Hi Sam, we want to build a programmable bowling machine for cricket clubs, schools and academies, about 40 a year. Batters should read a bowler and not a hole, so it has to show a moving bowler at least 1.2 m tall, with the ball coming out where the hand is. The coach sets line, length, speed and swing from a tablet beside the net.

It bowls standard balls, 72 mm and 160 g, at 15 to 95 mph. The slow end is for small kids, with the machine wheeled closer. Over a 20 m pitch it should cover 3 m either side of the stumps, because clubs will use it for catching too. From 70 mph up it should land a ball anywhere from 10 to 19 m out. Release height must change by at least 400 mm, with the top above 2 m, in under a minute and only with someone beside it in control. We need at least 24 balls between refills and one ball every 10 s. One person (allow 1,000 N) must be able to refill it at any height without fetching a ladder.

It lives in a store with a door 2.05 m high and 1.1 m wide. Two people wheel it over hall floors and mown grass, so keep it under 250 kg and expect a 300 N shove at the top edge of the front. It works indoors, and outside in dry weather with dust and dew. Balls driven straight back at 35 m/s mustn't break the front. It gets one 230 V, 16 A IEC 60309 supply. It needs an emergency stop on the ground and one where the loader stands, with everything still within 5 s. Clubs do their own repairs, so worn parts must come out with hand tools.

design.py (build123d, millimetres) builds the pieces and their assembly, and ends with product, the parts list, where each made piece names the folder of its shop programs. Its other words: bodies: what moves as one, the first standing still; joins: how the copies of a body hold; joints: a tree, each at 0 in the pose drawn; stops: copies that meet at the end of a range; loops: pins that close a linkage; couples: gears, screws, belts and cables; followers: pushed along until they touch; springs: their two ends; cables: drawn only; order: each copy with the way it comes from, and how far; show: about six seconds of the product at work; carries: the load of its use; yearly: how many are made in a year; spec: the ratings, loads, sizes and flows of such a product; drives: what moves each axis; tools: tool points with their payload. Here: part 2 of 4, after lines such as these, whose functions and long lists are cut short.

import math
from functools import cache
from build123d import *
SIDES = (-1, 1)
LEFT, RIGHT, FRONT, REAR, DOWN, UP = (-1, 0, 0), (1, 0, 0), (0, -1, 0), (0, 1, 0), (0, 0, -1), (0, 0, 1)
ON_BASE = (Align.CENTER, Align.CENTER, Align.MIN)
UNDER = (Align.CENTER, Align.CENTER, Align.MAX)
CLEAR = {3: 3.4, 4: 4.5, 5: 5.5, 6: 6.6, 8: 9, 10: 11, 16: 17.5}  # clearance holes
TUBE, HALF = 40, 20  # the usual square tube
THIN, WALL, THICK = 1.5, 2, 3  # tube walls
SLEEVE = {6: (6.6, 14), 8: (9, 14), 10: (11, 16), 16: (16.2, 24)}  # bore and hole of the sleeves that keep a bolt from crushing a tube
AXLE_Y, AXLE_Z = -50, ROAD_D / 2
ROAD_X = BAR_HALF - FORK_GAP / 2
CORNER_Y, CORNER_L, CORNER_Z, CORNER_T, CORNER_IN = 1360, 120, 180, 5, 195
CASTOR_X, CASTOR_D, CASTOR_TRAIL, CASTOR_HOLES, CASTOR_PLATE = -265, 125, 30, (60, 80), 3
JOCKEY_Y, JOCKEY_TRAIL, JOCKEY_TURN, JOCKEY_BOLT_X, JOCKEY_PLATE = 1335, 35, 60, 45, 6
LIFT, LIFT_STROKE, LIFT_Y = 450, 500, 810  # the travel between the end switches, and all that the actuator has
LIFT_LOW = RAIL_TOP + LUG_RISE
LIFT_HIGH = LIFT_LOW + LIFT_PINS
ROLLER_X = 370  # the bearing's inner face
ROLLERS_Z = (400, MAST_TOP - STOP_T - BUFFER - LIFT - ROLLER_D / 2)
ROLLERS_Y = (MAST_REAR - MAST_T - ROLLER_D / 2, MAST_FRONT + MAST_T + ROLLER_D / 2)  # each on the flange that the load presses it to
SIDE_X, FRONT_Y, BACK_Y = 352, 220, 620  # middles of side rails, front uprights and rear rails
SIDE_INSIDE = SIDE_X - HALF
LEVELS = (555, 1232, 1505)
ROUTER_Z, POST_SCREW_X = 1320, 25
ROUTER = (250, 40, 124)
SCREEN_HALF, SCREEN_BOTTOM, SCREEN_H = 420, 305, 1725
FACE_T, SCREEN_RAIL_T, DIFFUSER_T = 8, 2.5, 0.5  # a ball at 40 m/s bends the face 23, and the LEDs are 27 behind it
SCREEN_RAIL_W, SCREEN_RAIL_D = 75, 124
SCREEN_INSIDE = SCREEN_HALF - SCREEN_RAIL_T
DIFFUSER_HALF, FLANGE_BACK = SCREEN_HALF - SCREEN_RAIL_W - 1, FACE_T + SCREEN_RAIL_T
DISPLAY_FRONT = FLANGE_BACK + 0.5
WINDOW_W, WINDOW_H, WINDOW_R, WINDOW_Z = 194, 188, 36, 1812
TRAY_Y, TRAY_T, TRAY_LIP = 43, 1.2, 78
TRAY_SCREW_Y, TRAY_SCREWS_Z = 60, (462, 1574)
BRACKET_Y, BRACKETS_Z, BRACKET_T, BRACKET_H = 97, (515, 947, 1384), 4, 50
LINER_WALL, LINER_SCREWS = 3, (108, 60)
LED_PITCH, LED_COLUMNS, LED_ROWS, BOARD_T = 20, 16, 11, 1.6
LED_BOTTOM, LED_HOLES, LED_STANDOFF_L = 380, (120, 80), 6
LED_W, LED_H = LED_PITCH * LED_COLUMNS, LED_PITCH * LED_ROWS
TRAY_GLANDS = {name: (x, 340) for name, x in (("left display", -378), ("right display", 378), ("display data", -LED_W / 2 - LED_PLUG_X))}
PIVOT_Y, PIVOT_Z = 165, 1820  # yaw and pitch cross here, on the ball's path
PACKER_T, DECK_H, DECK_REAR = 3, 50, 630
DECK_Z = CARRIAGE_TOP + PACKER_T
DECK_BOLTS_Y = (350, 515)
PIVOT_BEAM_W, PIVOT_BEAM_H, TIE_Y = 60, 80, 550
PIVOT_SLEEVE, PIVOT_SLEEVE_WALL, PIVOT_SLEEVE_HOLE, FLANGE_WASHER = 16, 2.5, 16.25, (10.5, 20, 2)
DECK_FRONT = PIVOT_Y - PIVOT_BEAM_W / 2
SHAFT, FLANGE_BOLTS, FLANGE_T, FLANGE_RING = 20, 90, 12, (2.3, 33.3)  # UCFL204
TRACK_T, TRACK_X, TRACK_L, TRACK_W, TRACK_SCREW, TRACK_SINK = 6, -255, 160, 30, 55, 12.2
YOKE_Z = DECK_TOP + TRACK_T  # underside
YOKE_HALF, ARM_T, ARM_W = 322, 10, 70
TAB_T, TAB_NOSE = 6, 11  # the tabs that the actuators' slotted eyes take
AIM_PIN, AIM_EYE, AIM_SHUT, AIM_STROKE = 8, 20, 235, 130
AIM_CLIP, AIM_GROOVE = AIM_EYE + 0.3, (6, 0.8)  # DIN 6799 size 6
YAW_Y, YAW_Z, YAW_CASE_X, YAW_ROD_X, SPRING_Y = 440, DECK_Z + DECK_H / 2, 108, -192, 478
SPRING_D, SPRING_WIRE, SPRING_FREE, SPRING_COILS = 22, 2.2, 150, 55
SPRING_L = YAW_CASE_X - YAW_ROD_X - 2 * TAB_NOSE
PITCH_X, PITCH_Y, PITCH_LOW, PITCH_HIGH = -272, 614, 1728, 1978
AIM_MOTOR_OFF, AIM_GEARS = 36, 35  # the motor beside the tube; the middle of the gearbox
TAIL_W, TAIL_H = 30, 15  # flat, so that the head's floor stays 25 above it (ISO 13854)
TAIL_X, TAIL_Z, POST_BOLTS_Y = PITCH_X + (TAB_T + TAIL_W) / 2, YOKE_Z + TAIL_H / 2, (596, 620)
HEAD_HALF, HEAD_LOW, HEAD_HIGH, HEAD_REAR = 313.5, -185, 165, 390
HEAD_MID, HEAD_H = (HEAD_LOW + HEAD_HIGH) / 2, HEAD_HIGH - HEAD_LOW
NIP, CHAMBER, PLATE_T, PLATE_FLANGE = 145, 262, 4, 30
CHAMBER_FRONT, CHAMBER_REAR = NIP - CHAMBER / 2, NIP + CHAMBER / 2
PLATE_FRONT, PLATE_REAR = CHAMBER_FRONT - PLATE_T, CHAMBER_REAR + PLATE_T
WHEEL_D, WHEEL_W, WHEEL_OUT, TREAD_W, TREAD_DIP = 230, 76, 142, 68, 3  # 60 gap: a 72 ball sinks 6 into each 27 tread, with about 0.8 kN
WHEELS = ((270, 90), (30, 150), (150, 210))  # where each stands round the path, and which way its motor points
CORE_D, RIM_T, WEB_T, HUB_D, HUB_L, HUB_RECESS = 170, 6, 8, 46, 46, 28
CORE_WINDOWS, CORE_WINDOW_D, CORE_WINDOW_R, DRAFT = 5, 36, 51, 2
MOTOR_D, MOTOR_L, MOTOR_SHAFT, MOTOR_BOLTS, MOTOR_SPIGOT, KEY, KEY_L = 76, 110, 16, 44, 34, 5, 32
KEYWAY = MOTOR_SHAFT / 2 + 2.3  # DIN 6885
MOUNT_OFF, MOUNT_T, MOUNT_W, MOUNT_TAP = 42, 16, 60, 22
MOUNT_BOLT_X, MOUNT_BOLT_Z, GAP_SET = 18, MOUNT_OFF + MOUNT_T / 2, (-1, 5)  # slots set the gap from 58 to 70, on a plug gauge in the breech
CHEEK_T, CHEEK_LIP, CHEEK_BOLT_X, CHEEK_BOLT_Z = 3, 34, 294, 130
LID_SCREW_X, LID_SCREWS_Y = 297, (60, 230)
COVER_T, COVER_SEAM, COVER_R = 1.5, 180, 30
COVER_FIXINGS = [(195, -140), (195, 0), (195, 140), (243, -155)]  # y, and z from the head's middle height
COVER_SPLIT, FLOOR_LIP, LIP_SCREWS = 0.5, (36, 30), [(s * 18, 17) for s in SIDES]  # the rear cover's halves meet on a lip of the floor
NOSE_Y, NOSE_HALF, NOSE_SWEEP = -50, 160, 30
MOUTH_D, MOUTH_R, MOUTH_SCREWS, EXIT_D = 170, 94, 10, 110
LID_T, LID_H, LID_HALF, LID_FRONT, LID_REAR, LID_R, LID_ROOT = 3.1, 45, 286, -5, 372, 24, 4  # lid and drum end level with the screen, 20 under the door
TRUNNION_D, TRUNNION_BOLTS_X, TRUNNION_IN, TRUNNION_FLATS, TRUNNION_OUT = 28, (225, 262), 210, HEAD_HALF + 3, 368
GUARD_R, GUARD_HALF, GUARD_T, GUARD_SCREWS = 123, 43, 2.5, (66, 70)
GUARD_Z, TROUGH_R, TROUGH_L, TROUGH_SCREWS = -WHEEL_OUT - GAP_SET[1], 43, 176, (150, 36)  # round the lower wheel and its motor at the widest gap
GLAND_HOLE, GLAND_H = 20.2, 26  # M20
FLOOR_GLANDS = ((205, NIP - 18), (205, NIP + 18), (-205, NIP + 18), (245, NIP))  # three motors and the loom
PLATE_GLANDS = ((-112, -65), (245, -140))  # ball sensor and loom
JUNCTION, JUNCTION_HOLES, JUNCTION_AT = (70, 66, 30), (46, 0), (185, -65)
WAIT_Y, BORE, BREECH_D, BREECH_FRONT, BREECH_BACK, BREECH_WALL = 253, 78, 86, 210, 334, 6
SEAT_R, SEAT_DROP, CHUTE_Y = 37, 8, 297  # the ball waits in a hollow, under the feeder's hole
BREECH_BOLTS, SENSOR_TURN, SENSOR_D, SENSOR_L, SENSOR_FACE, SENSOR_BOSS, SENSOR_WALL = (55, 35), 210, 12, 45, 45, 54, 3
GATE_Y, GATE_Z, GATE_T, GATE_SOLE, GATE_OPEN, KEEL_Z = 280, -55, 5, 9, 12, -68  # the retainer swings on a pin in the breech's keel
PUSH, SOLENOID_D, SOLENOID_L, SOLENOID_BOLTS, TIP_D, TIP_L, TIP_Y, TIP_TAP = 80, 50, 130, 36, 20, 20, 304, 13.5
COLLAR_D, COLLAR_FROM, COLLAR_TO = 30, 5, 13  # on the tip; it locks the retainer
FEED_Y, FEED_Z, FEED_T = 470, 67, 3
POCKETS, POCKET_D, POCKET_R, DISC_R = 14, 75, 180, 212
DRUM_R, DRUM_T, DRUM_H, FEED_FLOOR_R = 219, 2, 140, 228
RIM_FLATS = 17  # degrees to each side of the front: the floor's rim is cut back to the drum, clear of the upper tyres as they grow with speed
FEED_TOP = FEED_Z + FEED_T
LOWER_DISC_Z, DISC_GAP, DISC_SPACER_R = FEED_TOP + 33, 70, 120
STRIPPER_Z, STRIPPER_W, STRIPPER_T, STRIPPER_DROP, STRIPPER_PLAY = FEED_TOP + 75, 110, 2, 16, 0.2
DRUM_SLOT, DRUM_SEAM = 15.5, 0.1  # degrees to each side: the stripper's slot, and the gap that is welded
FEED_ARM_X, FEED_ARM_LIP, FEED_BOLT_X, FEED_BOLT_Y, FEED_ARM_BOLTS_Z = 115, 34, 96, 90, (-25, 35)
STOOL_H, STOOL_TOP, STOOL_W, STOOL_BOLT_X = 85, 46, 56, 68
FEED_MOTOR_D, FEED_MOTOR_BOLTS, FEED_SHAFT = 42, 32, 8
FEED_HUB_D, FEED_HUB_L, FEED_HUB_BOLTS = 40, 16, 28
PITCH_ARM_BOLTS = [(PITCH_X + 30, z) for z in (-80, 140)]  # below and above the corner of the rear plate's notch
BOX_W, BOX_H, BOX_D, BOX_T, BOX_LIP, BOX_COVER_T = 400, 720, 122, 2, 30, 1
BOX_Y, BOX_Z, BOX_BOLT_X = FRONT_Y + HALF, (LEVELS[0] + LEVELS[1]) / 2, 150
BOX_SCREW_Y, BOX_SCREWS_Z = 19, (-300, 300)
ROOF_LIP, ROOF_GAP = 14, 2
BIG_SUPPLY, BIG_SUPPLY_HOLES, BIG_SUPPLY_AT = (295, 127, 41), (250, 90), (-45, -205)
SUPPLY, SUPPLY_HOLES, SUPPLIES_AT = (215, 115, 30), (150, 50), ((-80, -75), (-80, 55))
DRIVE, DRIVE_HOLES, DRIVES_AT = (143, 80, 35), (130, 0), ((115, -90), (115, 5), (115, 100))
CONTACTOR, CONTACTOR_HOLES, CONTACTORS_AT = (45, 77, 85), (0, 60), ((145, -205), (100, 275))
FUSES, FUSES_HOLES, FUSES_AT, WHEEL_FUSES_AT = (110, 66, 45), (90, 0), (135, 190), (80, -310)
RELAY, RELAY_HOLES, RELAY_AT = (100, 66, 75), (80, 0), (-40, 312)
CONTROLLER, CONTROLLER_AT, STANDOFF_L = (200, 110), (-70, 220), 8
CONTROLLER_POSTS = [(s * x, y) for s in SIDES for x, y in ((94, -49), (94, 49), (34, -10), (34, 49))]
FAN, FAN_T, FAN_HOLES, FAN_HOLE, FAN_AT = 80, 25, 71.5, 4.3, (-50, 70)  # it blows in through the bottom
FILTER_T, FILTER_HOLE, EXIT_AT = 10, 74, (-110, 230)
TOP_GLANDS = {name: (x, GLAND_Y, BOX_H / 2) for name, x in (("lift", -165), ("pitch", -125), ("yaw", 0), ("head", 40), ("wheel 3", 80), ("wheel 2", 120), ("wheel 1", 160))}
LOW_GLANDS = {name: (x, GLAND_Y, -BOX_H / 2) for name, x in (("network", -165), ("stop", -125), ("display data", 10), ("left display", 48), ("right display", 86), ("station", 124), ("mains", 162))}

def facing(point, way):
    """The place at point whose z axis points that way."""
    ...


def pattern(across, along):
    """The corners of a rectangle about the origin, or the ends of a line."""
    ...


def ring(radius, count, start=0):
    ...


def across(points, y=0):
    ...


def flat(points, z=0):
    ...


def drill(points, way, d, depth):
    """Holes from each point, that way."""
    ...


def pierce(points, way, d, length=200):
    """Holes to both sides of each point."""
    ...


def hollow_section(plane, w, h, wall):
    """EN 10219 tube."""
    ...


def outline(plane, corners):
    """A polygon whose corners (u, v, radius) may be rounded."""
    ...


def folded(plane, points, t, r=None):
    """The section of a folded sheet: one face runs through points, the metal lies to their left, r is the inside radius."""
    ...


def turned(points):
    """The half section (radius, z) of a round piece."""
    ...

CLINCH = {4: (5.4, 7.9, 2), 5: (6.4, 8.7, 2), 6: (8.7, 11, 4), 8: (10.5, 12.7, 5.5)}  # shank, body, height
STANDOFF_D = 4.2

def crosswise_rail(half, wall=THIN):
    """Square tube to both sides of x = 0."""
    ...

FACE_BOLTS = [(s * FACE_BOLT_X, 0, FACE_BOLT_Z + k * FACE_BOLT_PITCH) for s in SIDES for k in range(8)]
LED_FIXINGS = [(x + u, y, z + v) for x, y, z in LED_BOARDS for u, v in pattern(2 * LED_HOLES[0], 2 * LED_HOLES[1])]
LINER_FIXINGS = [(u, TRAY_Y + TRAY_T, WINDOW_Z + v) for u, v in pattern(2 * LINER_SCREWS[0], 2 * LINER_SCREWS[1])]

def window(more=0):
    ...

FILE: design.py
def make_left_screen_rail():
    with BuildPart() as rail:
        extrude(folded(Plane.XY.offset(SCREEN_BOTTOM), [(-SCREEN_HALF, SCREEN_RAIL_D), (-SCREEN_HALF, FACE_T), (SCREEN_RAIL_W - SCREEN_HALF, FACE_T)], SCREEN_RAIL_T), amount=SCREEN_H, dir=UP)
        pierce(FACE_BOLTS[:8], REAR, CLINCH[8][0], 4 * FLANGE_BACK)
        pierce([(-SCREEN_HALF, BRACKET_Y, z) for z in BRACKETS_Z], RIGHT, CLEAR[8], 10)
        pierce([(-SCREEN_HALF, TRAY_SCREW_Y, z) for z in TRAY_SCREWS_Z], RIGHT, CLEAR[6], 10)
    return rail.part


def make_right_screen_rail():
    with BuildPart() as rail:
        add(mirror(make_left_screen_rail(), Plane.YZ, mode=Mode.PRIVATE))
    return rail.part


def make_display_tray():
    low, top, front, x, relief = SCREEN_BOTTOM, SCREEN_BOTTOM + SCREEN_H, DISPLAY_FRONT, SCREEN_INSIDE, 4 * TRAY_T
    with BuildPart() as tray:
        extrude(folded(Plane.XY.offset(low + relief), [(-x, TRAY_LIP), (-x, TRAY_Y), (x, TRAY_Y), (x, TRAY_LIP)], TRAY_T, 2 * TRAY_T), amount=SCREEN_H - 2 * relief, dir=UP)
        extrude(folded(Plane.YZ, [(front, low), (TRAY_Y + TRAY_T, low), (TRAY_Y + TRAY_T, top), (front, top)], TRAY_T, 2 * TRAY_T), amount=x - relief, both=True)
        extrude(window(), amount=TRAY_LIP, dir=REAR, mode=Mode.SUBTRACT)
        pierce(LED_FIXINGS, REAR, STANDOFF_D, 20)
        pierce(LINER_FIXINGS, REAR, CLEAR[4], 20)
        pierce(across(TRAY_GLANDS.values(), TRAY_Y), REAR, GLAND_HOLE, 20)
        pierce([(s * x, TRAY_SCREW_Y, z) for s in SIDES for z in TRAY_SCREWS_Z], RIGHT, CLINCH[6][0], 10)
    return tray.part


def make_window_liner():
    """From y = 0 rearward to the tray."""
    deep = TRAY_Y - DISPLAY_FRONT
    with BuildPart() as liner:
        extrude(window(LINER_WALL), amount=deep, dir=REAR)
        with BuildSketch(Plane.XZ):
            with Locations(*[(0, WINDOW_Z + s * LINER_SCREWS[1]) for s in SIDES]):
                SlotCenterToCenter(2 * LINER_SCREWS[0], 11)
        extrude(amount=-deep)
        extrude(window(), amount=deep, dir=REAR, mode=Mode.SUBTRACT)
        pierce([(x, 0, z) for x, _, z in LINER_FIXINGS], REAR, 3.3)
    return liner.part


def make_led_board():
    with BuildPart() as board:
        Box(LED_W - 1, LED_H - 1, BOARD_T, align=ON_BASE)
        pierce([(x, y, 0) for x, y in pattern(2 * LED_HOLES[0], 2 * LED_HOLES[1])], UP, 3.2)
    return board.part


# ---------------------------------------------------------------- deck and yoke


def make_deck_packer():
    with BuildPart() as packer:
        Box(TUBE - 4, DECK_REAR - FRONT_Y + HALF, PACKER_T, align=(Align.CENTER, Align.MIN, Align.MIN))
        pierce([(0, y - FRONT_Y + HALF, 0) for y in DECK_BOLTS_Y], UP, CLEAR[8])
    return packer.part


def make_deck_side():
    with BuildPart() as side:
        extrude(hollow_section(Plane.XZ, TUBE, DECK_H, THIN), amount=DECK_REAR - DECK_FRONT, dir=REAR)
        pierce([(0, y - DECK_FRONT, 0) for y in DECK_BOLTS_Y], UP, SLEEVE[8][1])
    return side.part


def make_pivot_beam():
    with BuildPart() as beam:
        extrude(hollow_section(Plane.YZ, PIVOT_BEAM_W, PIVOT_BEAM_H, WALL), amount=SIDE_X + HALF, both=True)
        pierce([(0, 0, 0)], UP, SHAFT + 4)
        pierce([(s * FLANGE_BOLTS / 2, 0, 0) for s in SIDES], UP, PIVOT_SLEEVE_HOLE)
    return beam.part


def make_pivot_sleeve():
    with BuildPart() as piece:
        Cylinder(PIVOT_SLEEVE / 2, PIVOT_BEAM_H, align=ON_BASE)
        pierce([(0, 0, 0)], UP, PIVOT_SLEEVE - 2 * PIVOT_SLEEVE_WALL)
    return piece.part


def make_deck_tie():
    with BuildPart() as tie:
        extrude(hollow_section(Plane.YZ, TUBE, DECK_H, WALL), amount=SIDE_INSIDE, both=True)
        pierce([(TRACK_X + s * TRACK_SCREW, 0, 0) for s in SIDES], UP, SLEEVE[6][1])
    return tie.part


def make_tail_track():  # the yoke's tail slides on it
    with BuildPart() as track:
        Box(TRACK_L, TRACK_W, TRACK_T, align=ON_BASE)
        with Locations(*[(s * TRACK_SCREW, 0, TRACK_T) for s in SIDES]):
            CounterSinkHole(CLEAR[5] / 2, TRACK_SINK / 2, counter_sink_angle=90)
    return track.part


def make_yaw_anchor():
    """About the actuator's pin"""
    back = TIE_Y - HALF - YAW_Y
    with BuildPart() as anchor:
        extrude(outline(Plane.XY, [(-TAB_NOSE, -14, 10), (20, -14, 10), (60, back), (-TAB_NOSE, back)]), amount=TAB_T / 2, both=True)
        pierce([(0, 0, 0)], UP, AIM_PIN)
        pierce([(-3, SPRING_Y - YAW_Y, 0)], UP, 6)
    return anchor.part


@cache
def make_flange_bearing_housing():
    """UCFL204 with its outer ring; the back is on z = 0."""
    with BuildPart() as housing:
        with BuildSketch():
            Circle(30)
            with Locations(*[(s * FLANGE_BOLTS / 2, 0) for s in SIDES]):
                Circle(11.5)
            make_hull()
        extrude(amount=FLANGE_T)
        with Locations((0, 0, FLANGE_T)):
            Cone(28, 26, 12, align=ON_BASE)
        pierce([(0, 0, 0)], UP, 28.3)
        drill([(0, 0, 10)], UP, 34.1, 10)
        pierce([(s * FLANGE_BOLTS / 2, 0, 0) for s in SIDES], UP, 12)
    return housing.part


@cache
def make_flange_bearing_ring():
    with BuildPart() as inner:
        low, top = FLANGE_RING
        revolve(turned([(SHAFT / 2, low), (14.1, low), (14.1, 10.05), (17, 10.05), (17, 19.95), (14.1, 19.95), (14.1, top), (SHAFT / 2, top)]), Axis.Z)
        drill([(0, 0, 28.5)], REAR, 6, 20)
    return inner.part


def make_yoke_bar():
    with BuildPart() as bar:
        add(crosswise_rail(YOKE_HALF, THICK))
        pierce([(0, 0, 0)], UP, SHAFT + 0.2)
    return bar.part


YAW_COLLAR = YOKE_Z - DECK_Z - FLANGE_RING[1]
YAW_SHAFT_L = YOKE_Z - DECK_Z + PIVOT_BEAM_H + 36


def make_yaw_shaft():
    """z = 0 is the yoke's underside"""
    r, fit = SHAFT / 2, (SHAFT - 0.02) / 2
    with BuildPart() as shaft:
        revolve(turned([(0, -YAW_SHAFT_L), (fit - 1, -YAW_SHAFT_L), (fit, 1 - YAW_SHAFT_L), (fit, -YAW_COLLAR), (14, -YAW_COLLAR), (14, 0), (r, 0), (r, TUBE - 1), (r - 1, TUBE), (0, TUBE)]), Axis.Z)
    return shaft.part


def make_yoke_arm():
    """About the pitch axis, with a slot to the rear for the trunnion"""
    low, w, gap = YOKE_Z - PIVOT_Z, ARM_W / 2, TRUNNION_D / 2 + 2
    with BuildPart() as arm:
        extrude(outline(Plane.YZ, [(-HALF - 5, low, 3), (HALF + 5, low, 3), (w, -60), (w, -gap, 4), (-gap, -gap, gap - 1), (-gap, gap, gap - 1), (w, gap, 4), (w, 64, 25), (-w, 64, 25), (-w, -60)]), amount=ARM_T / 2, both=True)
        pierce([(0, 0, s * FLANGE_BOLTS / 2) for s in SIDES], RIGHT, 10)
    return arm.part


def make_yoke_tail():
    with BuildPart() as tail:
        Box(TAIL_W, DECK_REAR - PIVOT_Y - HALF, TAIL_H, align=(Align.CENTER, Align.MIN, Align.CENTER))
        pierce([(0, y - PIVOT_Y - HALF, 0) for y in POST_BOLTS_Y], RIGHT, CLEAR[6])
    return tail.part


def make_yaw_tab():
    """About the actuator's pin"""
    heel = TAIL_X + TAIL_W / 2 - YAW_ROD_X
    with BuildPart() as tab:
        extrude(folded(Plane.XZ.offset(16), [(heel, YOKE_Z + TAIL_H - 5 - YAW_Z), (heel, -TAB_T / 2), (TAB_NOSE, -TAB_T / 2)], TAB_T), amount=66, dir=REAR)
        pierce([(0, 0, 0)], UP, AIM_PIN, 20)
        pierce([(3, SPRING_Y - YAW_Y, 0)], UP, 6, 20)
    return tab.part


def make_pitch_post():
    """About the actuator's pin."""
    bolts, front, rear = TAIL_Z - PITCH_LOW, POST_BOLTS_Y[0] - PITCH_Y - 12, POST_BOLTS_Y[1] - PITCH_Y + 12
    heel = bolts - TAIL_H / 2 + 0.5  # it swings over the track
    with BuildPart() as post:
        extrude(outline(Plane.YZ, [(front, heel, 5), (rear, heel, 5), (13, TAB_NOSE, 10), (-13, TAB_NOSE, 10)]), amount=TAB_T / 2, both=True)
        pierce([(0, 0, 0)], RIGHT, AIM_PIN)
        pierce([(0, y - PITCH_Y, bolts) for y in POST_BOLTS_Y], RIGHT, CLEAR[6])
    return post.part


def slotted_eye(at, way):
    with Locations((0, 0, at + way * 1)):
        Box(TAB_T + 0.3, 40, 30, mode=Mode.SUBTRACT)
    pierce([(0, 0, at)], RIGHT, AIM_PIN + 0.05, 30)


@cache
def make_aim_actuator_case():
    """The rear pin lies along x, the rod points to +z, the motor is at -x."""
    with BuildPart() as case:
        with BuildSketch(Plane.XY.offset(AIM_GEARS - 18)):
            with Locations((-AIM_MOTOR_OFF / 2, 0)):
                SlotCenterToCenter(AIM_MOTOR_OFF, 40)
        extrude(amount=36)
        fillet(case.edges().filter_by(Plane.XY), 3)
        extrude(outline(Plane.YZ, [(-10, 18), (-10, -10, 9), (10, -10, 9), (10, 18)]), amount=AIM_EYE / 2, both=True)
        with Locations((0, 0, 52)):
            Cylinder(16.5, AIM_SHUT - 72, align=ON_BASE)
        with Locations((0, 0, AIM_SHUT - 20)):
            Cylinder(18, 14, align=UNDER)  # wiper
        with Locations((-AIM_MOTOR_OFF, 0, 52)):
            Cylinder(17, 95, align=ON_BASE)
        with Locations(*[(-AIM_MOTOR_OFF, 0, z) for z in (60, 143)]):
            Cylinder(17.6, 4)  # bands at the motor's end caps
        drill([(0, 0, 53)], UP, AIM_EYE + 0.2, AIM_SHUT)
        slotted_eye(0, 1)
    return case.part


@cache
def make_aim_actuator_rod():
    """About its pin."""
    with BuildPart() as rod:
        with Locations((0, 0, 11)):
            Cylinder(AIM_EYE / 2, AIM_SHUT - 43, align=UNDER)
        slotted_eye(0, -1)
    return rod.part


def make_actuator_pin():
    """Head under z = 0"""
    r, root, beyond = (AIM_PIN - 0.04) / 2, AIM_GROOVE[0] / 2, AIM_CLIP + AIM_GROOVE[1]
    with BuildPart() as pin:
        revolve(turned([(0, -3), (5.5, -3), (6, -2.5), (6, 0), (r, 0), (r, AIM_CLIP), (root, AIM_CLIP), (root, beyond), (r, beyond), (r, 23.5), (r - 0.5, 24), (0, 24)]), Axis.Z)
    return pin.part


def make_yaw_spring():  # drawn as its envelope, without the hooks that hang in anchor and tab
    with BuildPart() as spring:
        Cylinder(SPRING_D / 2, SPRING_L, align=ON_BASE)
        Cylinder(SPRING_D / 2 - SPRING_WIRE, SPRING_L, align=ON_BASE, mode=Mode.SUBTRACT)
    return spring.part


# ---------------------------------------------------------------- head (measured from the pivot

WHEEL_PLACES = [Pos(WHEEL_OUT * math.cos(math.radians(at)), NIP, WHEEL_OUT * math.sin(math.radians(at))) * Rot(0, turn, 0) for at, turn in WHEELS]
MOUNT_BOLTS = [(p.X, p.Z) for place in WHEEL_PLACES for s in SIDES for p in [(place * Pos(s * MOUNT_BOLT_X, 0, MOUNT_BOLT_Z)).position]]
CHEEK_BOLTS = [(x, HEAD_MID + z) for x, z in pattern(2 * CHEEK_BOLT_X, 2 * CHEEK_BOLT_Z)]
TRUNNION_BOLTS = [(s * x, 0) for s in SIDES for x in TRUNNION_BOLTS_X]
MOUTH_FIXINGS = ring(MOUTH_R, MOUTH_SCREWS)
BREECH_FIXINGS = pattern(2 * BREECH_BOLTS[0], 2 * BREECH_BOLTS[1])
FEED_ARM_BOLTS = [(s * FEED_BOLT_X, z) for s in SIDES for z in FEED_ARM_BOLTS_Z]
LID_FIXINGS = [(s * LID_SCREW_X, y) for s in SIDES for y in LID_SCREWS_Y]
JUNCTION_SCREWS = [(JUNCTION_AT[0] + u, JUNCTION_AT[1] + v) for u, v in pattern(*JUNCTION_HOLES)]
GUARD_FIXINGS = [(x, NIP + y) for x, y in pattern(2 * GUARD_SCREWS[0], 2 * GUARD_SCREWS[1]) + [(TROUGH_SCREWS[0], s * TROUGH_SCREWS[1]) for s in SIDES]]
LIP_FIXINGS = [(x, HEAD_REAR - COVER_T, HEAD_LOW + z) for x, z in LIP_SCREWS]
FEED_FLOOR_BOLTS = pattern(2 * FEED_BOLT_X, 2 * FEED_BOLT_Y)
STOOL_BOLTS = pattern(2 * STOOL_BOLT_X, 30)


def head_plate(section):
    """What the front and the rear plate share. A flange turns outward along the lower edge, so that the lower wheel doesn't drum on them."""
    with BuildPart() as plate:
        extrude(folded(Plane.YZ, section, PLATE_T), amount=HEAD_HALF, both=True)
        fillet(plate.edges().filter_by(Axis.Y).group_by(Axis.Z)[-1], 3)
        with BuildSketch(Plane.XZ):
            for k, (x, z) in enumerate(MOUNT_BOLTS):
                with Locations(Pos(x, z) * Rot(0, 0, WHEELS[k // 2][0]) * Pos(sum(GAP_SET) / 2, 0)):
                    SlotCenterToCenter(GAP_SET[1] - GAP_SET[0], CLEAR[8])
        extrude(amount=-PLATE_T, mode=Mode.SUBTRACT)
        pierce(across(CHEEK_BOLTS), REAR, CLEAR[6])
    return plate.part


def make_front_plate():
    with BuildPart() as plate:
        add(head_plate([(PLATE_T - PLATE_FLANGE, HEAD_LOW), (PLATE_T, HEAD_LOW), (PLATE_T, HEAD_HIGH)]))
        pierce([(0, 0, 0)], REAR, EXIT_D)
        pierce(across(TRUNNION_BOLTS), REAR, CLEAR[8])
        pierce(across(MOUTH_FIXINGS[::2]), REAR, CLEAR[4])
    return plate.part


def make_rear_plate():
    throat, keel = BREECH_D / 2 + 2, AIM_EYE / 2 + 7
    with BuildPart() as plate:
        add(head_plate([(0, HEAD_HIGH), (0, HEAD_LOW), (PLATE_FLANGE, HEAD_LOW)]))
        notch = [(-150, 200), (-150, FEED_Z, 10), (-throat, FEED_Z), (-throat, -throat, 22), (-keel, -throat, 3), (-keel, KEEL_Z - 2, 4), (keel, KEEL_Z - 2, 4), (keel, -throat, 3), (throat, -throat, 22), (throat, FEED_Z), (150, FEED_Z, 10), (150, 200)]
        extrude(outline(Plane.XZ, notch), amount=PLATE_T, dir=REAR, mode=Mode.SUBTRACT)
        pierce(across(BREECH_FIXINGS), REAR, CLEAR[5])
        pierce(across(FEED_ARM_BOLTS + PITCH_ARM_BOLTS), REAR, CLEAR[6])
        pierce(across(PLATE_GLANDS), REAR, GLAND_HOLE)
        pierce(across(JUNCTION_SCREWS), REAR, CLEAR[4])
    return plate.part


def make_head_cheek():
    """For the left side: its outer face is x = 0, its middle height z = 0."""
    h, relief = HEAD_H / 2, 3 * CHEEK_T
    with BuildPart() as cheek:
        extrude(folded(Plane.XY, [(CHEEK_LIP, CHAMBER_REAR), (0, CHAMBER_REAR), (0, CHAMBER_FRONT), (CHEEK_LIP, CHAMBER_FRONT)], CHEEK_T), amount=h - relief, both=True)
        extrude(folded(Plane.XZ.offset(-NIP), [(CHEEK_LIP, h), (0, h), (0, -h), (CHEEK_LIP, -h)], CHEEK_T), amount=CHAMBER / 2 - relief, both=True)
        pierce([(HEAD_HALF - CHEEK_BOLT_X, NIP, s * CHEEK_BOLT_Z) for s in SIDES], REAR, CLEAR[6], 400)
        pierce([(HEAD_HALF - LID_SCREW_X, y, 0) for y in LID_SCREWS_Y], UP, CLINCH[5][0], 400)
        pierce(sorted({(0, y, s * z) for y, z in COVER_FIXINGS for s in SIDES}), RIGHT, CLINCH[5][0], 10)  # turned over, it is the right cheek
    return cheek.part


def make_trunnion():
    """Along z, which is the distance from the head's middle; its flats lie across y."""
    r, fit, shoulder = TRUNNION_D / 2, (SHAFT - 0.02) / 2, YOKE_HALF + ARM_T + FLANGE_RING[0]
    with BuildPart() as trunnion:
        revolve(turned([(0, TRUNNION_IN), (r, TRUNNION_IN), (r, shoulder), (fit, shoulder), (fit, TRUNNION_OUT - 1), (fit - 1, TRUNNION_OUT), (0, TRUNNION_OUT)]), Axis.Z)
        with Locations(*[(0, s * (PLATE_FRONT + 5), TRUNNION_FLATS) for s in SIDES]):
            Box(40, 10, 200, align=UNDER, mode=Mode.SUBTRACT)
        pierce([(0, 0, z) for z in TRUNNION_BOLTS_X], REAR, CLEAR[8])
    return trunnion.part


def make_motor_mount():
    """About the wheel's middle; the motor lies at +z. A solid bar, so that wheel and motor rock on it only well above their top speed."""
    with BuildPart() as mount:
        with Locations((0, 0, MOUNT_OFF)):
            Box(MOUNT_W, CHAMBER, MOUNT_T, align=ON_BASE)
        pierce([(0, 0, 0)], UP, MOTOR_SPIGOT + 0.1)
        pierce(flat(pattern(MOTOR_BOLTS, MOTOR_BOLTS)), UP, CLEAR[6])
        for s in SIDES:
            drill([(x, s * CHAMBER / 2, MOUNT_BOLT_Z) for x in (-MOUNT_BOLT_X, MOUNT_BOLT_X)], (0, -s, 0), 8, MOUNT_TAP)
    return mount.part


MOTOR_FACE = MOUNT_OFF + MOUNT_T
HUB_END = WHEEL_W / 2 - HUB_L
KEY_Z = WHEEL_W / 2 - HUB_L / 2


def make_wheel_motor_stator():
    with BuildPart() as stator:
        with Locations((0, 0, MOTOR_FACE)):
            Cylinder(MOTOR_D / 2, MOTOR_L, align=ON_BASE)
            chamfer(stator.edges().sort_by(Axis.Z)[-1], 3)
            Cylinder(MOTOR_SPIGOT / 2, 3, align=UNDER)
        drill([(0, 0, MOTOR_FACE - 3)], UP, 20.1, MOTOR_L - 5)
        drill([(0, 0, MOTOR_FACE + 18)], UP, 40.6, MOTOR_L - 40)
        drill(flat(pattern(MOTOR_BOLTS, MOTOR_BOLTS), MOTOR_FACE), UP, 6, 14)
    return stator.part


@cache
def make_wheel_key():
    """DIN 6885 A, in its place on the shaft."""
    with BuildPart() as key:
        with BuildSketch(Plane.YZ.offset(MOTOR_SHAFT / 2 - 3)):
            with Locations((0, KEY_Z)):
                SlotOverall(KEY_L, KEY, rotation=90)
        extrude(amount=KEY)
    return key.part


def make_wheel_motor_rotor():
    r, low, high = MOTOR_SHAFT / 2, MOTOR_FACE + 18.1, MOTOR_FACE + MOTOR_L - 22.1
    with BuildPart() as rotor:
        revolve(turned([(0, HUB_END + 1), (r - 0.5, HUB_END + 1), (r, HUB_END + 1.5), (r, WHEEL_W / 2), (10, WHEEL_W / 2), (10, low), (20, low), (20, high), (10, high), (10, high + 12), (0, high + 12)]), Axis.Z)
        add(make_wheel_key(), mode=Mode.SUBTRACT)
        drill([(0, 0, HUB_END + 1)], UP, 6, 20)
    return rotor.part


def wheel_casting(stock=0):
    """Rim, web and hub, drafted from the middle plane, with stock on the faces that are turned."""
    w = WHEEL_W / 2 + stock
    lean, rim = math.tan(math.radians(DRAFT)), CORE_D / 2 - RIM_T
    half = [(HUB_D / 2, w), (HUB_D / 2 + lean * (w - WEB_T / 2), WEB_T / 2, 5), (rim - lean * (w - WEB_T / 2), WEB_T / 2, 5), (rim, w), (CORE_D / 2 + stock, w)]
    crown = [(CORE_D / 2 + stock + lean * w, 0)] if stock else []
    with BuildPart() as casting:
        revolve(turned([(0, w), *half, *crown, *[(c[0], -c[1], *c[2:]) for c in half[::-1]], (0, -w)]), Axis.Z)
        for s in SIDES:
            with Locations(*[facing((x, y, 0), (0, 0, s)) for x, y in ring(CORE_WINDOW_R, CORE_WINDOWS, 90)]):
                Cone(CORE_WINDOW_D / 2, CORE_WINDOW_D / 2 + 0.5, WEB_T, align=ON_BASE, mode=Mode.SUBTRACT)
    return casting.part


def make_wheel_core():  # balanced with its tyre to 0.2 g; the holes drilled for that are left out
    with BuildPart() as core:
        add(wheel_casting())
        pierce([(0, 0, 0)], UP, MOTOR_SHAFT)
        drill([(0, 0, HUB_END)], DOWN, HUB_RECESS, WHEEL_W)
        with Locations((0, 0, HUB_END)):
            Box(KEYWAY, KEY, HUB_L, align=(Align.MIN, Align.CENTER, Align.MIN), mode=Mode.SUBTRACT)
    return core.part


def make_wheel_tyre():
    """A deep cushion with a concave tread, vulcanised onto its core."""
    r, w, tread = WHEEL_D / 2, WHEEL_W / 2, TREAD_W / 2
    with BuildPart() as tyre:
        with BuildSketch(Plane.XZ):
            with BuildLine():
                Polyline((r, tread), (CORE_D / 2, w), (CORE_D / 2, -w), (r, -tread))
                ThreePointArc((r, -tread), (r - TREAD_DIP, 0), (r, tread))
            make_face()
        revolve(axis=Axis.Z)
    return tyre.part


SENSOR_WAY = (math.cos(math.radians(SENSOR_TURN)), 0, math.sin(math.radians(SENSOR_TURN)))
SOLENOID_FIXINGS = ring(SOLENOID_BOLTS / 2, 4, 45)

def make_breech():
    """The tube in which the ball waits, with the chute down from the feeder."""
    slant = Vector(0, CHUTE_Y - WAIT_Y, FEED_Z).normalized()
    with BuildPart() as breech:
        with Locations(facing((0, BREECH_FRONT, 0), REAR)):
            Cylinder(BREECH_D / 2, BREECH_BACK - BREECH_FRONT, align=ON_BASE)
        with Locations(facing((0, WAIT_Y, 0), slant)):
            Cylinder(BREECH_D / 2 - 0.5, 120, align=ON_BASE)
        with BuildSketch(Plane.XZ.offset(-PLATE_REAR)):
            RectangleRounded(2 * BREECH_BOLTS[0] + 20, 2 * BREECH_BOLTS[1] + 24, 10)
        extrude(amount=-BREECH_WALL)
        extrude(outline(Plane.YZ, [(244, -38), (250, KEEL_Z, 4), (293, KEEL_Z, 8), (299, -38)]), amount=AIM_EYE / 2, both=True)  # keel
        with Locations((0, WAIT_Y, -SEAT_DROP)):
            Sphere(SEAT_R + 4)
        with Locations(facing((0, WAIT_Y, 0), SENSOR_WAY)):
            Cylinder(14, SENSOR_BOSS, align=ON_BASE)
        split(bisect_by=Plane.XY.offset(FEED_Z - 0.5), keep=Keep.BOTTOM)
        drill([(0, BREECH_BACK - BREECH_WALL, 0)], FRONT, BORE, 200)
        drill([(0, WAIT_Y, 0)], slant, BORE - 1, 140)
        with Locations((0, WAIT_Y, -SEAT_DROP)):
            Sphere(SEAT_R, mode=Mode.SUBTRACT)
        drill([(0, WAIT_Y, 0)], SENSOR_WAY, SENSOR_D + 0.4, 60)
        with BuildSketch(Plane((0, WAIT_Y, 0), FRONT, SENSOR_WAY).offset(SENSOR_BOSS - SENSOR_WALL)):  # the sensor's inner nut slides in from the front
            with Locations((0, 0), (9, 0)):
                RegularPolygon(9.2, 6, major_radius=False)
        extrude(amount=-6.3, mode=Mode.SUBTRACT)
        pierce([(0, BREECH_BACK, 0)], REAR, 14, 20)
        pierce(across(SOLENOID_FIXINGS, BREECH_BACK), REAR, CLEAR[4], 20)
        pierce(across(BREECH_FIXINGS, PLATE_REAR), REAR, CLEAR[5], 20)
        sill = GATE_Z - GATE_SOLE  # the open retainer lies on it
        extrude(outline(Plane.YZ, [(200, -20), (200, -80), (240, -80), (240, sill), (264, sill), (264, -80), (320, -80), (320, -20)]), amount=GATE_T / 2 + 0.4, both=True, mode=Mode.SUBTRACT)
        pierce([(0, GATE_Y, GATE_Z)], RIGHT, AIM_PIN + 0.2, 30)
    return breech.part


def make_ball_retainer():
    """A gate, about its pin. Its nose narrows the bore to 66, and the pusher's collar stands on its tail and locks it so.

    As the pusher starts, the heavier nose falls below the bore; the collar's cone lifts it again on the way back.
    """
    lock = -COLLAR_D / 2 - GATE_Z
    heel, toe = (tuple(Vector(y, -GATE_SOLE).rotate(Axis.Z, -GATE_OPEN))[:2] for y in (10, -33))
    corners = [(-64, 26, 1), (-53, 11, 8), (*toe, 8), (*heel, 10), (25, 5, 15), (37, lock, 1), (31.5, lock, 1), (16, 13, 12), (-4, 8.5, 15), (-34, 8.5, 15), (-49, 15.5, 12), (-59.5, 28.5, 1)]
    with BuildPart() as gate:
        extrude(outline(Plane.YZ, corners), amount=GATE_T / 2, both=True)
        pierce([(0, 0, 0)], RIGHT, AIM_PIN)
    return gate.part


def make_barrel_sensor():
    """M12 x 1; it looks along -z from z = 0."""
    with BuildPart() as sensor:
        Cylinder(SENSOR_D / 2, SENSOR_L, align=ON_BASE)
    return sensor.part


def make_sensor_nut():
    with BuildPart() as nut:
        with BuildSketch():
            RegularPolygon(9, 6, major_radius=False)
            Circle(SENSOR_D / 2, mode=Mode.SUBTRACT)
        extrude(amount=6)
    return nut.part


def make_solenoid_case():
    """Its face is z = 0, its body at +z."""
    with BuildPart() as case:
        Cylinder(SOLENOID_D / 2, SOLENOID_L, align=ON_BASE)
        chamfer(case.edges().filter_by(GeomType.CIRCLE), 1)
        pierce([(0, 0, 0)], UP, 10.1, 400)
        drill([(0, 0, 12)], UP, 22.2, PUSH + 30)
        drill(flat(SOLENOID_FIXINGS), UP, 4, 10)
    return case.part


def make_solenoid_plunger():
    nose = TIP_Y + TIP_L - BREECH_BACK
    with BuildPart() as plunger:
        revolve(turned([(0, nose - 12), (3, nose - 12), (3, nose), (5, nose), (5, PUSH + 12), (11, PUSH + 12), (11, PUSH + 42), (5, PUSH + 42), (5, SOLENOID_L + PUSH + 8), (0, SOLENOID_L + PUSH + 8)]), Axis.Z)
    return plunger.part


def make_pusher_tip():
    r, collar = TIP_D / 2, COLLAR_D / 2
    with BuildPart() as tip:
        revolve(turned([(0, 0), (r - 2, 0), (r, 2), (r, COLLAR_FROM), (collar, COLLAR_FROM), (collar, COLLAR_TO), (collar - TIP_L + COLLAR_TO, TIP_L), (0, TIP_L)]), Axis.Z)
        drill([(0, 0, TIP_L)], DOWN, 6, TIP_TAP)
    return tip.part


def make_pitch_arm():
    x, y, z = PITCH_X - TAB_T / 2, PITCH_Y - PIVOT_Y, PITCH_HIGH - PIVOT_Z
    with BuildPart() as arm:
        extrude(folded(Plane.XY.offset(-100), [(x, y + 20), (x, PLATE_REAR), (x + 48, PLATE_REAR)], TAB_T, 1.5 * TAB_T), amount=320, dir=UP)
        side = [(270, -95), (300, -95, 8), (300, 62, 20), (406, 124, 30), (y - 21, z - TAB_NOSE, 6), (y + 12, z - TAB_NOSE, 10), (y + 12, z + TAB_NOSE, 10), (414, z + TAB_NOSE, 15), (396, 158, 10), (270, 158)]
        extrude(outline(Plane.YZ, side), amount=400, both=True, mode=Mode.INTERSECT)
        pierce([(PITCH_X, y, z)], RIGHT, AIM_PIN, 20)
        pierce(across(PITCH_ARM_BOLTS, PLATE_REAR), REAR, CLEAR[6], 20)
    return arm.part


def make_mouth():
    """The dark tube from the front plate to the nose."""
    with BuildPart() as mouth:
        with BuildSketch(Plane.XZ):
            Circle(MOUTH_D / 2 + 3.5)
            with Locations(*MOUTH_FIXINGS):
                Circle(7)
            with Locations(*MOUTH_FIXINGS):
                Circle(1.65, mode=Mode.SUBTRACT)
            Circle(MOUTH_D / 2, mode=Mode.SUBTRACT)
        extrude(amount=PLATE_FRONT - NOSE_Y, dir=REAR)
    return mouth.part


def make_nose_panel():
    with BuildPart() as panel:
        plan = [(HEAD_HALF, NOSE_SWEEP), (NOSE_HALF, 0), (-NOSE_HALF, 0), (-HEAD_HALF, NOSE_SWEEP)]
        extrude(folded(Plane.XY.offset(HEAD_LOW), plan, COVER_T), amount=HEAD_H, dir=UP)
        pierce([(0, 0, 0)], REAR, MOUTH_D, 10)
        pierce(across(MOUTH_FIXINGS), REAR, CLEAR[4], 10)
    return panel.part


def cover_half():
    """The left half; it slides off sideways, to the gap's bolts and the terminal block."""
    x = HEAD_HALF + COVER_T
    with BuildPart() as cover:
        extrude(folded(Plane.XY.offset(HEAD_LOW), [(-COVER_SPLIT, HEAD_REAR), (-x, HEAD_REAR), (-x, COVER_SEAM)], COVER_T, COVER_R), amount=HEAD_H, dir=UP)
        notch = [(0, 200), (-220, 200), (-220, 55, 8), (-130, 55), (-130, -48, 15), (0, -48)]
        extrude(outline(Plane.XZ.offset(-HEAD_REAR), notch), amount=5, both=True, mode=Mode.SUBTRACT)
        pierce([(-x, y, HEAD_MID + z) for y, z in COVER_FIXINGS], RIGHT, CLEAR[5], 10)
        pierce(LIP_FIXINGS[:1], REAR, CLEAR[5], 10)
    return cover.part


def make_rear_cover():
    with BuildPart() as cover:
        add(cover_half())
        notch = [(PITCH_X - 6, 200), (PITCH_X - 6, 100, 4), (-200, 100), (-200, 200)]  # for the pitch arm
        extrude(outline(Plane.XZ.offset(-HEAD_REAR), notch), amount=5, both=True, mode=Mode.SUBTRACT)
    return cover.part


def make_right_rear_cover():
    with BuildPart() as cover:
        add(mirror(cover_half(), Plane.YZ, mode=Mode.PRIVATE))
    return cover.part


def head_plan():
    x, front = HEAD_HALF + COVER_T, NOSE_Y - COVER_T
    half = [(NOSE_HALF, front), (x, front + NOSE_SWEEP, 5), (x, HEAD_REAR, COVER_R + COVER_T)]
    return outline(Plane.XY, half + [(-c[0], *c[1:]) for c in half[::-1]])


def make_head_floor():
    (half, high), wall, root = FLOOR_LIP, HEAD_REAR - COVER_T, HEAD_REAR - 8
    with BuildPart() as floor:
        extrude(head_plan(), amount=COVER_T, dir=DOWN)
        with BuildSketch():
            with Locations((0, NIP)):
                RectangleRounded(2 * GUARD_HALF, 232, 5)
                RectangleRounded(TROUGH_L, 48, 5, align=(Align.MIN, Align.CENTER))
            with Locations((0, HEAD_REAR)):
                RectangleRounded(2 * half + 6, 2 * (HEAD_REAR - root), 1)
        extrude(amount=-COVER_T, mode=Mode.SUBTRACT)
        extrude(folded(Plane.YZ, [(root, -COVER_T), (wall, -COVER_T), (wall, high)], COVER_T), amount=half, both=True)
        pierce(across(LIP_SCREWS, wall), REAR, CLINCH[5][0], 10)
        pierce(flat(LID_FIXINGS), UP, CLEAR[5])
        pierce(flat(GUARD_FIXINGS), UP, CLINCH[4][0])
        pierce(flat(FLOOR_GLANDS), UP, GLAND_HOLE)
    return floor.part


def make_wheel_guard():
    """About the lower wheel's middle at the widest gap, with a trough under its motor."""
    top, axis = HEAD_LOW - COVER_T - GUARD_Z, facing((0, 0, 0), RIGHT)
    with BuildPart() as guard:
        with Locations(axis):
            Cylinder(GUARD_R + GUARD_T, 2 * (GUARD_HALF + GUARD_T))
        fillet(guard.edges().filter_by(GeomType.CIRCLE), 4)
        with Locations(axis):
            Cylinder(TROUGH_R + GUARD_T, TROUGH_L + GUARD_T, align=ON_BASE)
        split(bisect_by=Plane.XY.offset(top), keep=Keep.BOTTOM)
        with BuildSketch(Plane.XY.offset(top)):
            RectangleRounded(2 * GUARD_SCREWS[0] + 16, 2 * GUARD_R + 2, 10)
            RectangleRounded(TROUGH_L + 8, 2 * TROUGH_SCREWS[1] + 16, 10, align=(Align.MIN, Align.CENTER))
        extrude(amount=-GUARD_T)
        pierce([(0, 0, 0)], RIGHT, 2 * GUARD_R, 2 * GUARD_HALF)
        drill([(0, 0, 0)], RIGHT, 2 * TROUGH_R, TROUGH_L)
        pierce([(x, y - NIP, top) for x, y in GUARD_FIXINGS], UP, CLEAR[4], 10)
    return guard.part


def lid_form(inset):
    """The lid's outside on a slab, less inset all round."""
    with BuildPart() as hood:
        with BuildSketch():
            with Locations((0, (LID_FRONT + LID_REAR) / 2)):
                Rectangle(2 * (LID_HALF - inset), LID_REAR - LID_FRONT - 2 * inset)
            with Locations((0, FEED_Y)):
                Circle(DRUM_R + 16 + inset, mode=Mode.SUBTRACT)
            fillet(vertices(), LID_R + 4 - inset)
        extrude(amount=LID_H - inset, taper=3)
        fillet(hood.faces().sort_by(Axis.Z)[-1].edges(), LID_R - 4 - inset)
        with Locations((0, (NOSE_Y + HEAD_REAR) / 2, LID_T - inset)):
            Box(2 * HEAD_HALF + 40, HEAD_REAR - NOSE_Y + 40, 12, align=UNDER)
        fillet(max(hood.faces().filter_by(Plane.XY).group_by(Axis.Z)[1], key=lambda face: face.area).inner_wires()[0].edges(), LID_ROOT + inset)
    return hood.part


def make_head_lid():
    with BuildPart() as lid:
        add(lid_form(0))
        add(lid_form(LID_T), mode=Mode.SUBTRACT)
        extrude(head_plan(), amount=2 * LID_H, both=True, mode=Mode.INTERSECT)
        pierce([(0, FEED_Y, 0)], UP, 2 * (DRUM_R + DRUM_T + 3))
        pierce(flat(LID_FIXINGS), UP, CLEAR[5])
    return lid.part


# ---------------------------------------------------------------- feeder (about its own axis


def make_left_feeder_arm():
    """Measured from the pivot, like the head."""
    x, end, relief = -FEED_ARM_X, FEED_Y + FEED_BOLT_Y + 20, 3 * FEED_T
    with BuildPart() as arm:
        extrude(folded(Plane.XY.offset(-40), [(x, end), (x, PLATE_REAR), (x + FEED_ARM_LIP, PLATE_REAR)], FEED_T), amount=FEED_Z + 40 - relief, dir=UP)
        extrude(folded(Plane.XZ.offset(-end), [(x + FEED_ARM_LIP, FEED_Z), (x, FEED_Z), (x, 0)], FEED_T), amount=end - PLATE_REAR - relief, dir=FRONT)
        extrude(outline(Plane.YZ, [(PLATE_REAR + 40, -40), (end, -40), (end, FEED_Z - 35)]), amount=200, both=True, mode=Mode.SUBTRACT)
        pierce(across(FEED_ARM_BOLTS[:2], PLATE_REAR), REAR, CLEAR[6], 10)
        pierce([(u, FEED_Y + v, FEED_Z) for u, v in FEED_FLOOR_BOLTS[:2]], UP, CLEAR[5], 10)
    return arm.part


def make_right_feeder_arm():
    with BuildPart() as arm:
        add(mirror(make_left_feeder_arm(), Plane.YZ, mode=Mode.PRIVATE))
    return arm.part


def make_feeder_floor():
    with BuildPart() as floor:
        with BuildSketch():
            Circle(FEED_FLOOR_R)
            with PolarLocations(DRUM_R + DRUM_T, 2, 270 - RIM_FLATS, 2 * RIM_FLATS, endpoint=True):
                Rectangle(FEED_FLOOR_R, FEED_FLOOR_R, align=(Align.MIN, Align.CENTER), mode=Mode.SUBTRACT)
        extrude(amount=FEED_T)
        pierce([(0, -POCKET_R, 0)], UP, BORE - 1)
        pierce([(0, 0, 0)], UP, FEED_MOTOR_D + 4)
        pierce(flat(FEED_FLOOR_BOLTS + STOOL_BOLTS), UP, CLEAR[5])
        pierce([(0, DISC_SPACER_R, 0)], UP, SENSOR_D)
    return floor.part


def make_feeder_drum():
    """Rolled, with its seam at the rear."""
    with BuildPart() as drum:
        revolve(outline(Plane.XZ.rotated((0, 0, 90 + DRUM_SEAM)), [(DRUM_R, 0), (DRUM_R + DRUM_T, 0), (DRUM_R + DRUM_T, DRUM_H), (DRUM_R, DRUM_H)]), Axis.Z, 360 - 2 * DRUM_SEAM)
        level = STRIPPER_Z - FEED_TOP
        low, top = level - STRIPPER_T, level + STRIPPER_T + STRIPPER_PLAY
        revolve(outline(Plane.XZ.rotated((0, 0, 270 - DRUM_SLOT)), [(DRUM_R - 5, low), (DRUM_R + 5, low), (DRUM_R + 5, top), (DRUM_R - 5, top)]), Axis.Z, 2 * DRUM_SLOT, mode=Mode.SUBTRACT)
        pierce([(0, -DRUM_R, level - STRIPPER_DROP)], REAR, CLEAR[5], 10)
    return drum.part


def make_ball_stripper():
    """Holds the upper ball back while the lower one drops."""
    wall = -DRUM_R - DRUM_T
    with BuildPart() as stripper:
        extrude(folded(Plane.YZ, [(-160, STRIPPER_T), (wall - STRIPPER_T, STRIPPER_T), (wall - STRIPPER_T, -STRIPPER_DROP - 9)], STRIPPER_T), amount=15, both=True)
        w = STRIPPER_W / 2
        extrude(outline(Plane.XY, [(-w, wall + 5), (w, wall + 5), (w - 10, -160, 8), (10 - w, -160, 8)]), amount=STRIPPER_T, dir=UP)
        pierce([(0, wall, -STRIPPER_DROP)], REAR, CLEAR[5], 10)
    return stripper.part


def make_motor_stool():
    foot = STOOL_BOLT_X + 10
    with BuildPart() as stool:
        inner, top = STOOL_TOP - FEED_T, STOOL_H - FEED_T
        extrude(folded(Plane.XZ, [(-foot, 0), (-inner, 0), (-inner, top), (inner, top), (inner, 0), (foot, 0)], FEED_T), amount=STOOL_W / 2, both=True)
        pierce([(0, 0, STOOL_H)], UP, 25.2, 20)
        pierce(flat(ring(FEED_MOTOR_BOLTS / 2, 4, 45), STOOL_H), UP, CLEAR[4], 20)
        pierce(flat(STOOL_BOLTS), UP, CLEAR[5], 20)
    return stool.part


def make_feeder_motor_case():
    """The gearbox's face is z = 0."""
    with BuildPart() as case:
        Cylinder(FEED_MOTOR_D / 2, 117, align=UNDER)
        Cylinder(12.5, 2.5, align=ON_BASE)
        drill([(0, 0, 2.5)], DOWN, FEED_SHAFT + 0.1, 22)
        drill([(0, 0, -6)], DOWN, 14.1, 6)
        drill(flat(ring(FEED_MOTOR_BOLTS / 2, 4, 45)), DOWN, 4, 8)
    return case.part


def make_feeder_motor_shaft():
    with BuildPart() as shaft:
        revolve(turned([(0, -19), (4, -19), (4, -11.95), (7, -11.95), (7, -6.05), (4, -6.05), (4, 22), (0, 22)]), Axis.Z)
        with Locations((3, 0, 6)):
            Box(4, 10, 20, align=(Align.MIN, Align.CENTER, Align.MIN), mode=Mode.SUBTRACT)  # flat
    return shaft.part


def make_feeder_hub():
    with BuildPart() as hub:
        Cylinder(FEED_HUB_D / 2, FEED_HUB_L, align=ON_BASE)
        chamfer(hub.edges().filter_by(GeomType.CIRCLE), 0.5)
        pierce([(0, 0, 0)], UP, FEED_SHAFT)
        pierce(flat(ring(FEED_HUB_BOLTS / 2, 3, 60)), UP, 4)
        drill([(0, 0, FEED_HUB_L / 2)], RIGHT, 6, FEED_HUB_D)
    return hub.part


DISC_SPACERS = [ring(DISC_SPACER_R, POCKETS, 90)[k] for k in (0, 3, 7, 10)]  # each passes the home sensor as a pocket stands over the hole


def pocket_disc():
    with BuildSketch() as disc:
        Circle(DISC_R)
        with Locations(*ring(POCKET_R, POCKETS, 270)):
            Circle(POCKET_D / 2, mode=Mode.SUBTRACT)
        with Locations(*DISC_SPACERS):
            Circle(CLEAR[5] / 2, mode=Mode.SUBTRACT)
    return disc.sketch


def make_lower_feeder_disc():
    with BuildPart() as disc:
        extrude(pocket_disc(), amount=FEED_T)
        pierce([(0, 0, 0)], UP, 200)
    return disc.part


def make_upper_feeder_disc():
    with BuildPart() as disc:
        extrude(pocket_disc(), amount=FEED_T)
        pierce(flat(ring(FEED_HUB_BOLTS / 2, 3, 60)), UP, CLEAR[4])
    return disc.part


def make_disc_spacer():
    with BuildPart() as spacer:
        with BuildSketch():
            RegularPolygon(5, 6, major_radius=False)
        extrude(amount=DISC_GAP)
        drill([(0, 0, 0)], UP, 5, 12)
        drill([(0, 0, DISC_GAP)], DOWN, 5, 12)
    return spacer.part


# ---------------------------------------------------------------- control box (from the middle of its back

MODULES = [
    (BIG_SUPPLY_AT, BIG_SUPPLY_HOLES), *[(at, SUPPLY_HOLES) for at in SUPPLIES_AT], *[(at, DRIVE_HOLES) for at in DRIVES_AT],
    *[(at, CONTACTOR_HOLES) for at in CONTACTORS_AT], (FUSES_AT, FUSES_HOLES), (WHEEL_FUSES_AT, FUSES_HOLES), (RELAY_AT, RELAY_HOLES),
]
MODULE_SCREWS = [(x + u, 0, z + v) for (x, z), holes in MODULES for u, v in pattern(*holes)]
CONTROLLER_FIXINGS = [(CONTROLLER_AT[0] + u, 0, CONTROLLER_AT[1] - v) for u, v in CONTROLLER_POSTS]
BOX_BOLTS = [(s * BOX_BOLT_X, 0, z - BOX_Z) for z in LEVELS[:2] for s in SIDES]
FAN_SCREWS, EXIT_SCREWS = ([(x + u, y + v) for u, v in pattern(FAN_HOLES, FAN_HOLES)] for x, y in (FAN_AT, EXIT_AT))
BOX_FRONT = BOX_D + 2 * BOX_COVER_T
EARTH_AT, COVER_EARTH_AT = (170, 0, -300), (180, BOX_FRONT, -325)


def make_control_chassis():
    w, h, relief = BOX_W / 2, BOX_H / 2, 3 * BOX_T
    with BuildPart() as chassis:
        extrude(folded(Plane.XY, [(-w, BOX_LIP), (-w, 0), (w, 0), (w, BOX_LIP)], BOX_T), amount=h - relief, both=True)
        extrude(folded(Plane.YZ, [(BOX_D, h), (0, h), (0, -h), (BOX_D, -h)], BOX_T), amount=w - relief, both=True)
        with Locations(*[(0, (relief + BOX_D) / 2, s * (h - BOX_T / 2)) for s in SIDES]):
            Box(BOX_W - 0.6, BOX_D - relief, BOX_T)  # top and bottom reach out to the cover
        pierce(MODULE_SCREWS + [EARTH_AT], REAR, CLEAR[4], 10)
        pierce(CONTROLLER_FIXINGS, REAR, STANDOFF_D, 10)
        pierce(BOX_BOLTS, REAR, CLEAR[6], 10)
        pierce([(0, BOX_SCREW_Y, z) for z in BOX_SCREWS_Z], RIGHT, CLINCH[4][0], 500)
        pierce([*TOP_GLANDS.values(), *LOW_GLANDS.values()], UP, GLAND_HOLE, 10)
        pierce(flat(FAN_SCREWS, -h), UP, CLEAR[4], 10)
        pierce([(*FAN_AT, -h)], UP, FILTER_HOLE, 10)
    return chassis.part


def make_control_cover():
    w = BOX_W / 2 + BOX_COVER_T
    with BuildPart() as cover:
        extrude(folded(Plane.XY, [(w, 4), (w, BOX_FRONT), (-w, BOX_FRONT), (-w, 4)], BOX_COVER_T), amount=BOX_H / 2, both=True)
        pierce([(0, BOX_SCREW_Y, z) for z in BOX_SCREWS_Z], RIGHT, CLEAR[4], 500)
        pierce([COVER_EARTH_AT, *across(EXIT_SCREWS, BOX_FRONT)], REAR, CLEAR[4], 10)
        pierce(across([EXIT_AT], BOX_FRONT), REAR, FILTER_HOLE, 10)
    return cover.part


def make_control_roof():
    """It lies on the chassis, under the glands, covers every seam and drips clear of the cover; z from its underside."""
    w, d, relief = BOX_W / 2 + BOX_COVER_T + ROOF_GAP, BOX_FRONT + ROOF_GAP, 2 * BOX_COVER_T
    with BuildPart() as roof:
        extrude(folded(Plane.XZ, [(-w, -ROOF_LIP), (-w, 0), (w, 0), (w, -ROOF_LIP)], BOX_COVER_T), amount=d - relief, dir=REAR)
        extrude(folded(Plane.YZ, [(0, 0), (d, 0), (d, -ROOF_LIP)], BOX_COVER_T), amount=w - relief, both=True)
        pierce([(x, y, 0) for x, y, _ in TOP_GLANDS.values()], UP, GLAND_HOLE, 10)
    return roof.part


def make_module(size, holes, thread=4):
    """A cased unit that stands on z = 0, with tapped holes in its base and a row of terminals at +x."""
    with BuildPart() as unit:
        Box(*size, align=ON_BASE)
        with Locations((size[0] / 2, 0, size[2])):
            Box(24, size[1] - 12, size[2], mode=Mode.SUBTRACT)
        with Locations((size[0] / 2 - 6, 0, size[2] / 2)):
            with GridLocations(0, 9.5, 1, int(size[1] - 14) // 10):
                Cylinder(3, 3, align=ON_BASE)
        drill(flat(pattern(*holes)), UP, thread, 8)
    return unit.part


def make_controller_board():
    with BuildPart() as board:
        Box(*CONTROLLER, BOARD_T, align=ON_BASE)
        pierce(flat(CONTROLLER_POSTS), UP, 3.2)
    return board.part


def make_fan():
    with BuildPart() as fan:
        with BuildSketch():
            RectangleRounded(FAN, FAN, 4)
            Circle(38, mode=Mode.SUBTRACT)
            Circle(17)
            with PolarLocations(26, 7):
                Rectangle(25, 9, rotation=25)
            with Locations(*pattern(FAN_HOLES, FAN_HOLES)):
                Circle(FAN_HOLE / 2, mode=Mode.SUBTRACT)
        extrude(amount=FAN_T)
    return fan.part


def make_air_filter():  # its mat is not drawn
    with BuildPart() as grille:
        with BuildSketch():
            RectangleRounded(FAN + 4, FAN + 4, 5)
        extrude(amount=FILTER_T)
        with Locations(*[Pos(0, 8 * k, FILTER_T / 2) * Rot(-40, 0, 0) for k in range(-3, 4)]):
            Box(60, 4.5, 3 * FILTER_T, mode=Mode.SUBTRACT)  # louvres
        pierce(flat(pattern(FAN_HOLES, FAN_HOLES)), UP, CLEAR[4])
    return grille.part


@cache
def make_cable_gland():
    with BuildPart() as gland:
        with BuildSketch():
            RegularPolygon(12, 6, major_radius=False)
        extrude(amount=5)
        revolve(turned([(0, -9), (10, -9), (10, 5), (12, 7), (12, 20), (9, GLAND_H), (0, GLAND_H)]), Axis.Z)
        pierce([(0, 0, 0)], UP, 13)
    return gland.part


@cache
def make_gland_nut():
    with BuildPart() as nut:
        with BuildSketch():
            RegularPolygon(13, 6, major_radius=False)
            Circle(10, mode=Mode.SUBTRACT)
        extrude(amount=5)
    return nut.part


def make_router():
    """Its back is y = 0; the ports look forward."""
    with BuildPart() as router:
        Box(*ROUTER, align=(Align.CENTER, Align.MAX, Align.CENTER))
        fillet(router.edges().filter_by(Axis.Y), 4)
        with Locations(*[(x, -ROUTER[1], 32) for x in (-70, -48)]):
            Box(15, 16, 13, mode=Mode.SUBTRACT)
        drill([(-8, -ROUTER[1], -3)], REAR, 12, 8)
        with Locations(facing((-ROUTER[0] / 2, -ROUTER[1] / 2, 35), LEFT)):
            Cylinder(3.5, 20, align=ON_BASE)  # aerial
        drill([(s * POST_SCREW_X, 0, 0) for s in SIDES], FRONT, 5, 12)
    return router.part


def make_stop_station():
    with BuildPart() as station:
        Box(72, 72, 60, align=ON_BASE)
        fillet(station.edges().filter_by(Axis.Z), 6)
        drill([(s * POST_SCREW_X, 0, 0) for s in SIDES], UP, 5, 12)
    return station.part


def make_stop_button():
    with BuildPart() as button:
        revolve(turned([(0, 60), (14, 60), (14, 78), (20, 80), (20, 94, 6), (0, 94)]), Axis.Z)
    return button.part


# ---------------------------------------------------------------- assembly

OUT, IN = 1, -1  # away from the machine's middle, or toward it
HEAD = Pos(0, PIVOT_Y, PIVOT_Z)
FEEDER = HEAD * Pos(0, FEED_Y, 0)
BOX = Pos(0, BOX_Y, BOX_Z)
JOCKEY = Pos(0, JOCKEY_Y, 0) * Rot(0, 0, JOCKEY_TURN)
JOCKEY_AXLE = JOCKEY * Pos(0, JOCKEY_TRAIL, AXLE_Z) * Rot(0, 90, 0)
CASTOR = Pos(CASTOR_X, CORNER_Y, CORNER_Z)
CASTOR_AXLE = Pos(CASTOR_X, CORNER_Y + CASTOR_TRAIL, CASTOR_D / 2) * Rot(0, 90, 0)
WHEEL_FRAMES = [HEAD * place for place in WHEEL_PLACES]
YAW_BEARINGS = [Pos(0, PIVOT_Y, DECK_Z) * Rot(0, 0, 180), Pos(0, PIVOT_Y, DECK_Z - PIVOT_BEAM_H) * Rot(180, 0, 0)]
PITCH_BEARINGS = [HEAD * Pos(s * (YOKE_HALF + ARM_T), 0, 0) * Rot(0, s * 90, 0) for s in SIDES]
AIM_PINS = [(YAW_CASE_X, YAW_Y, YAW_Z), (YAW_ROD_X, YAW_Y, YAW_Z), (PITCH_X, PITCH_Y, PITCH_LOW), (PITCH_X, PITCH_Y, PITCH_HIGH)]
LIFT_PIN_PLACES = [(0, LIFT_Y, z) for z in (LIFT_LOW, LIFT_HIGH)]
ROAD_WHEELS = [(s * ROAD_X, AXLE_Y, AXLE_Z) for s in SIDES]
ROLLERS = [(s * ROLLER_X, y, z) for s in SIDES for y, z in zip(ROLLERS_Y, ROLLERS_Z)]
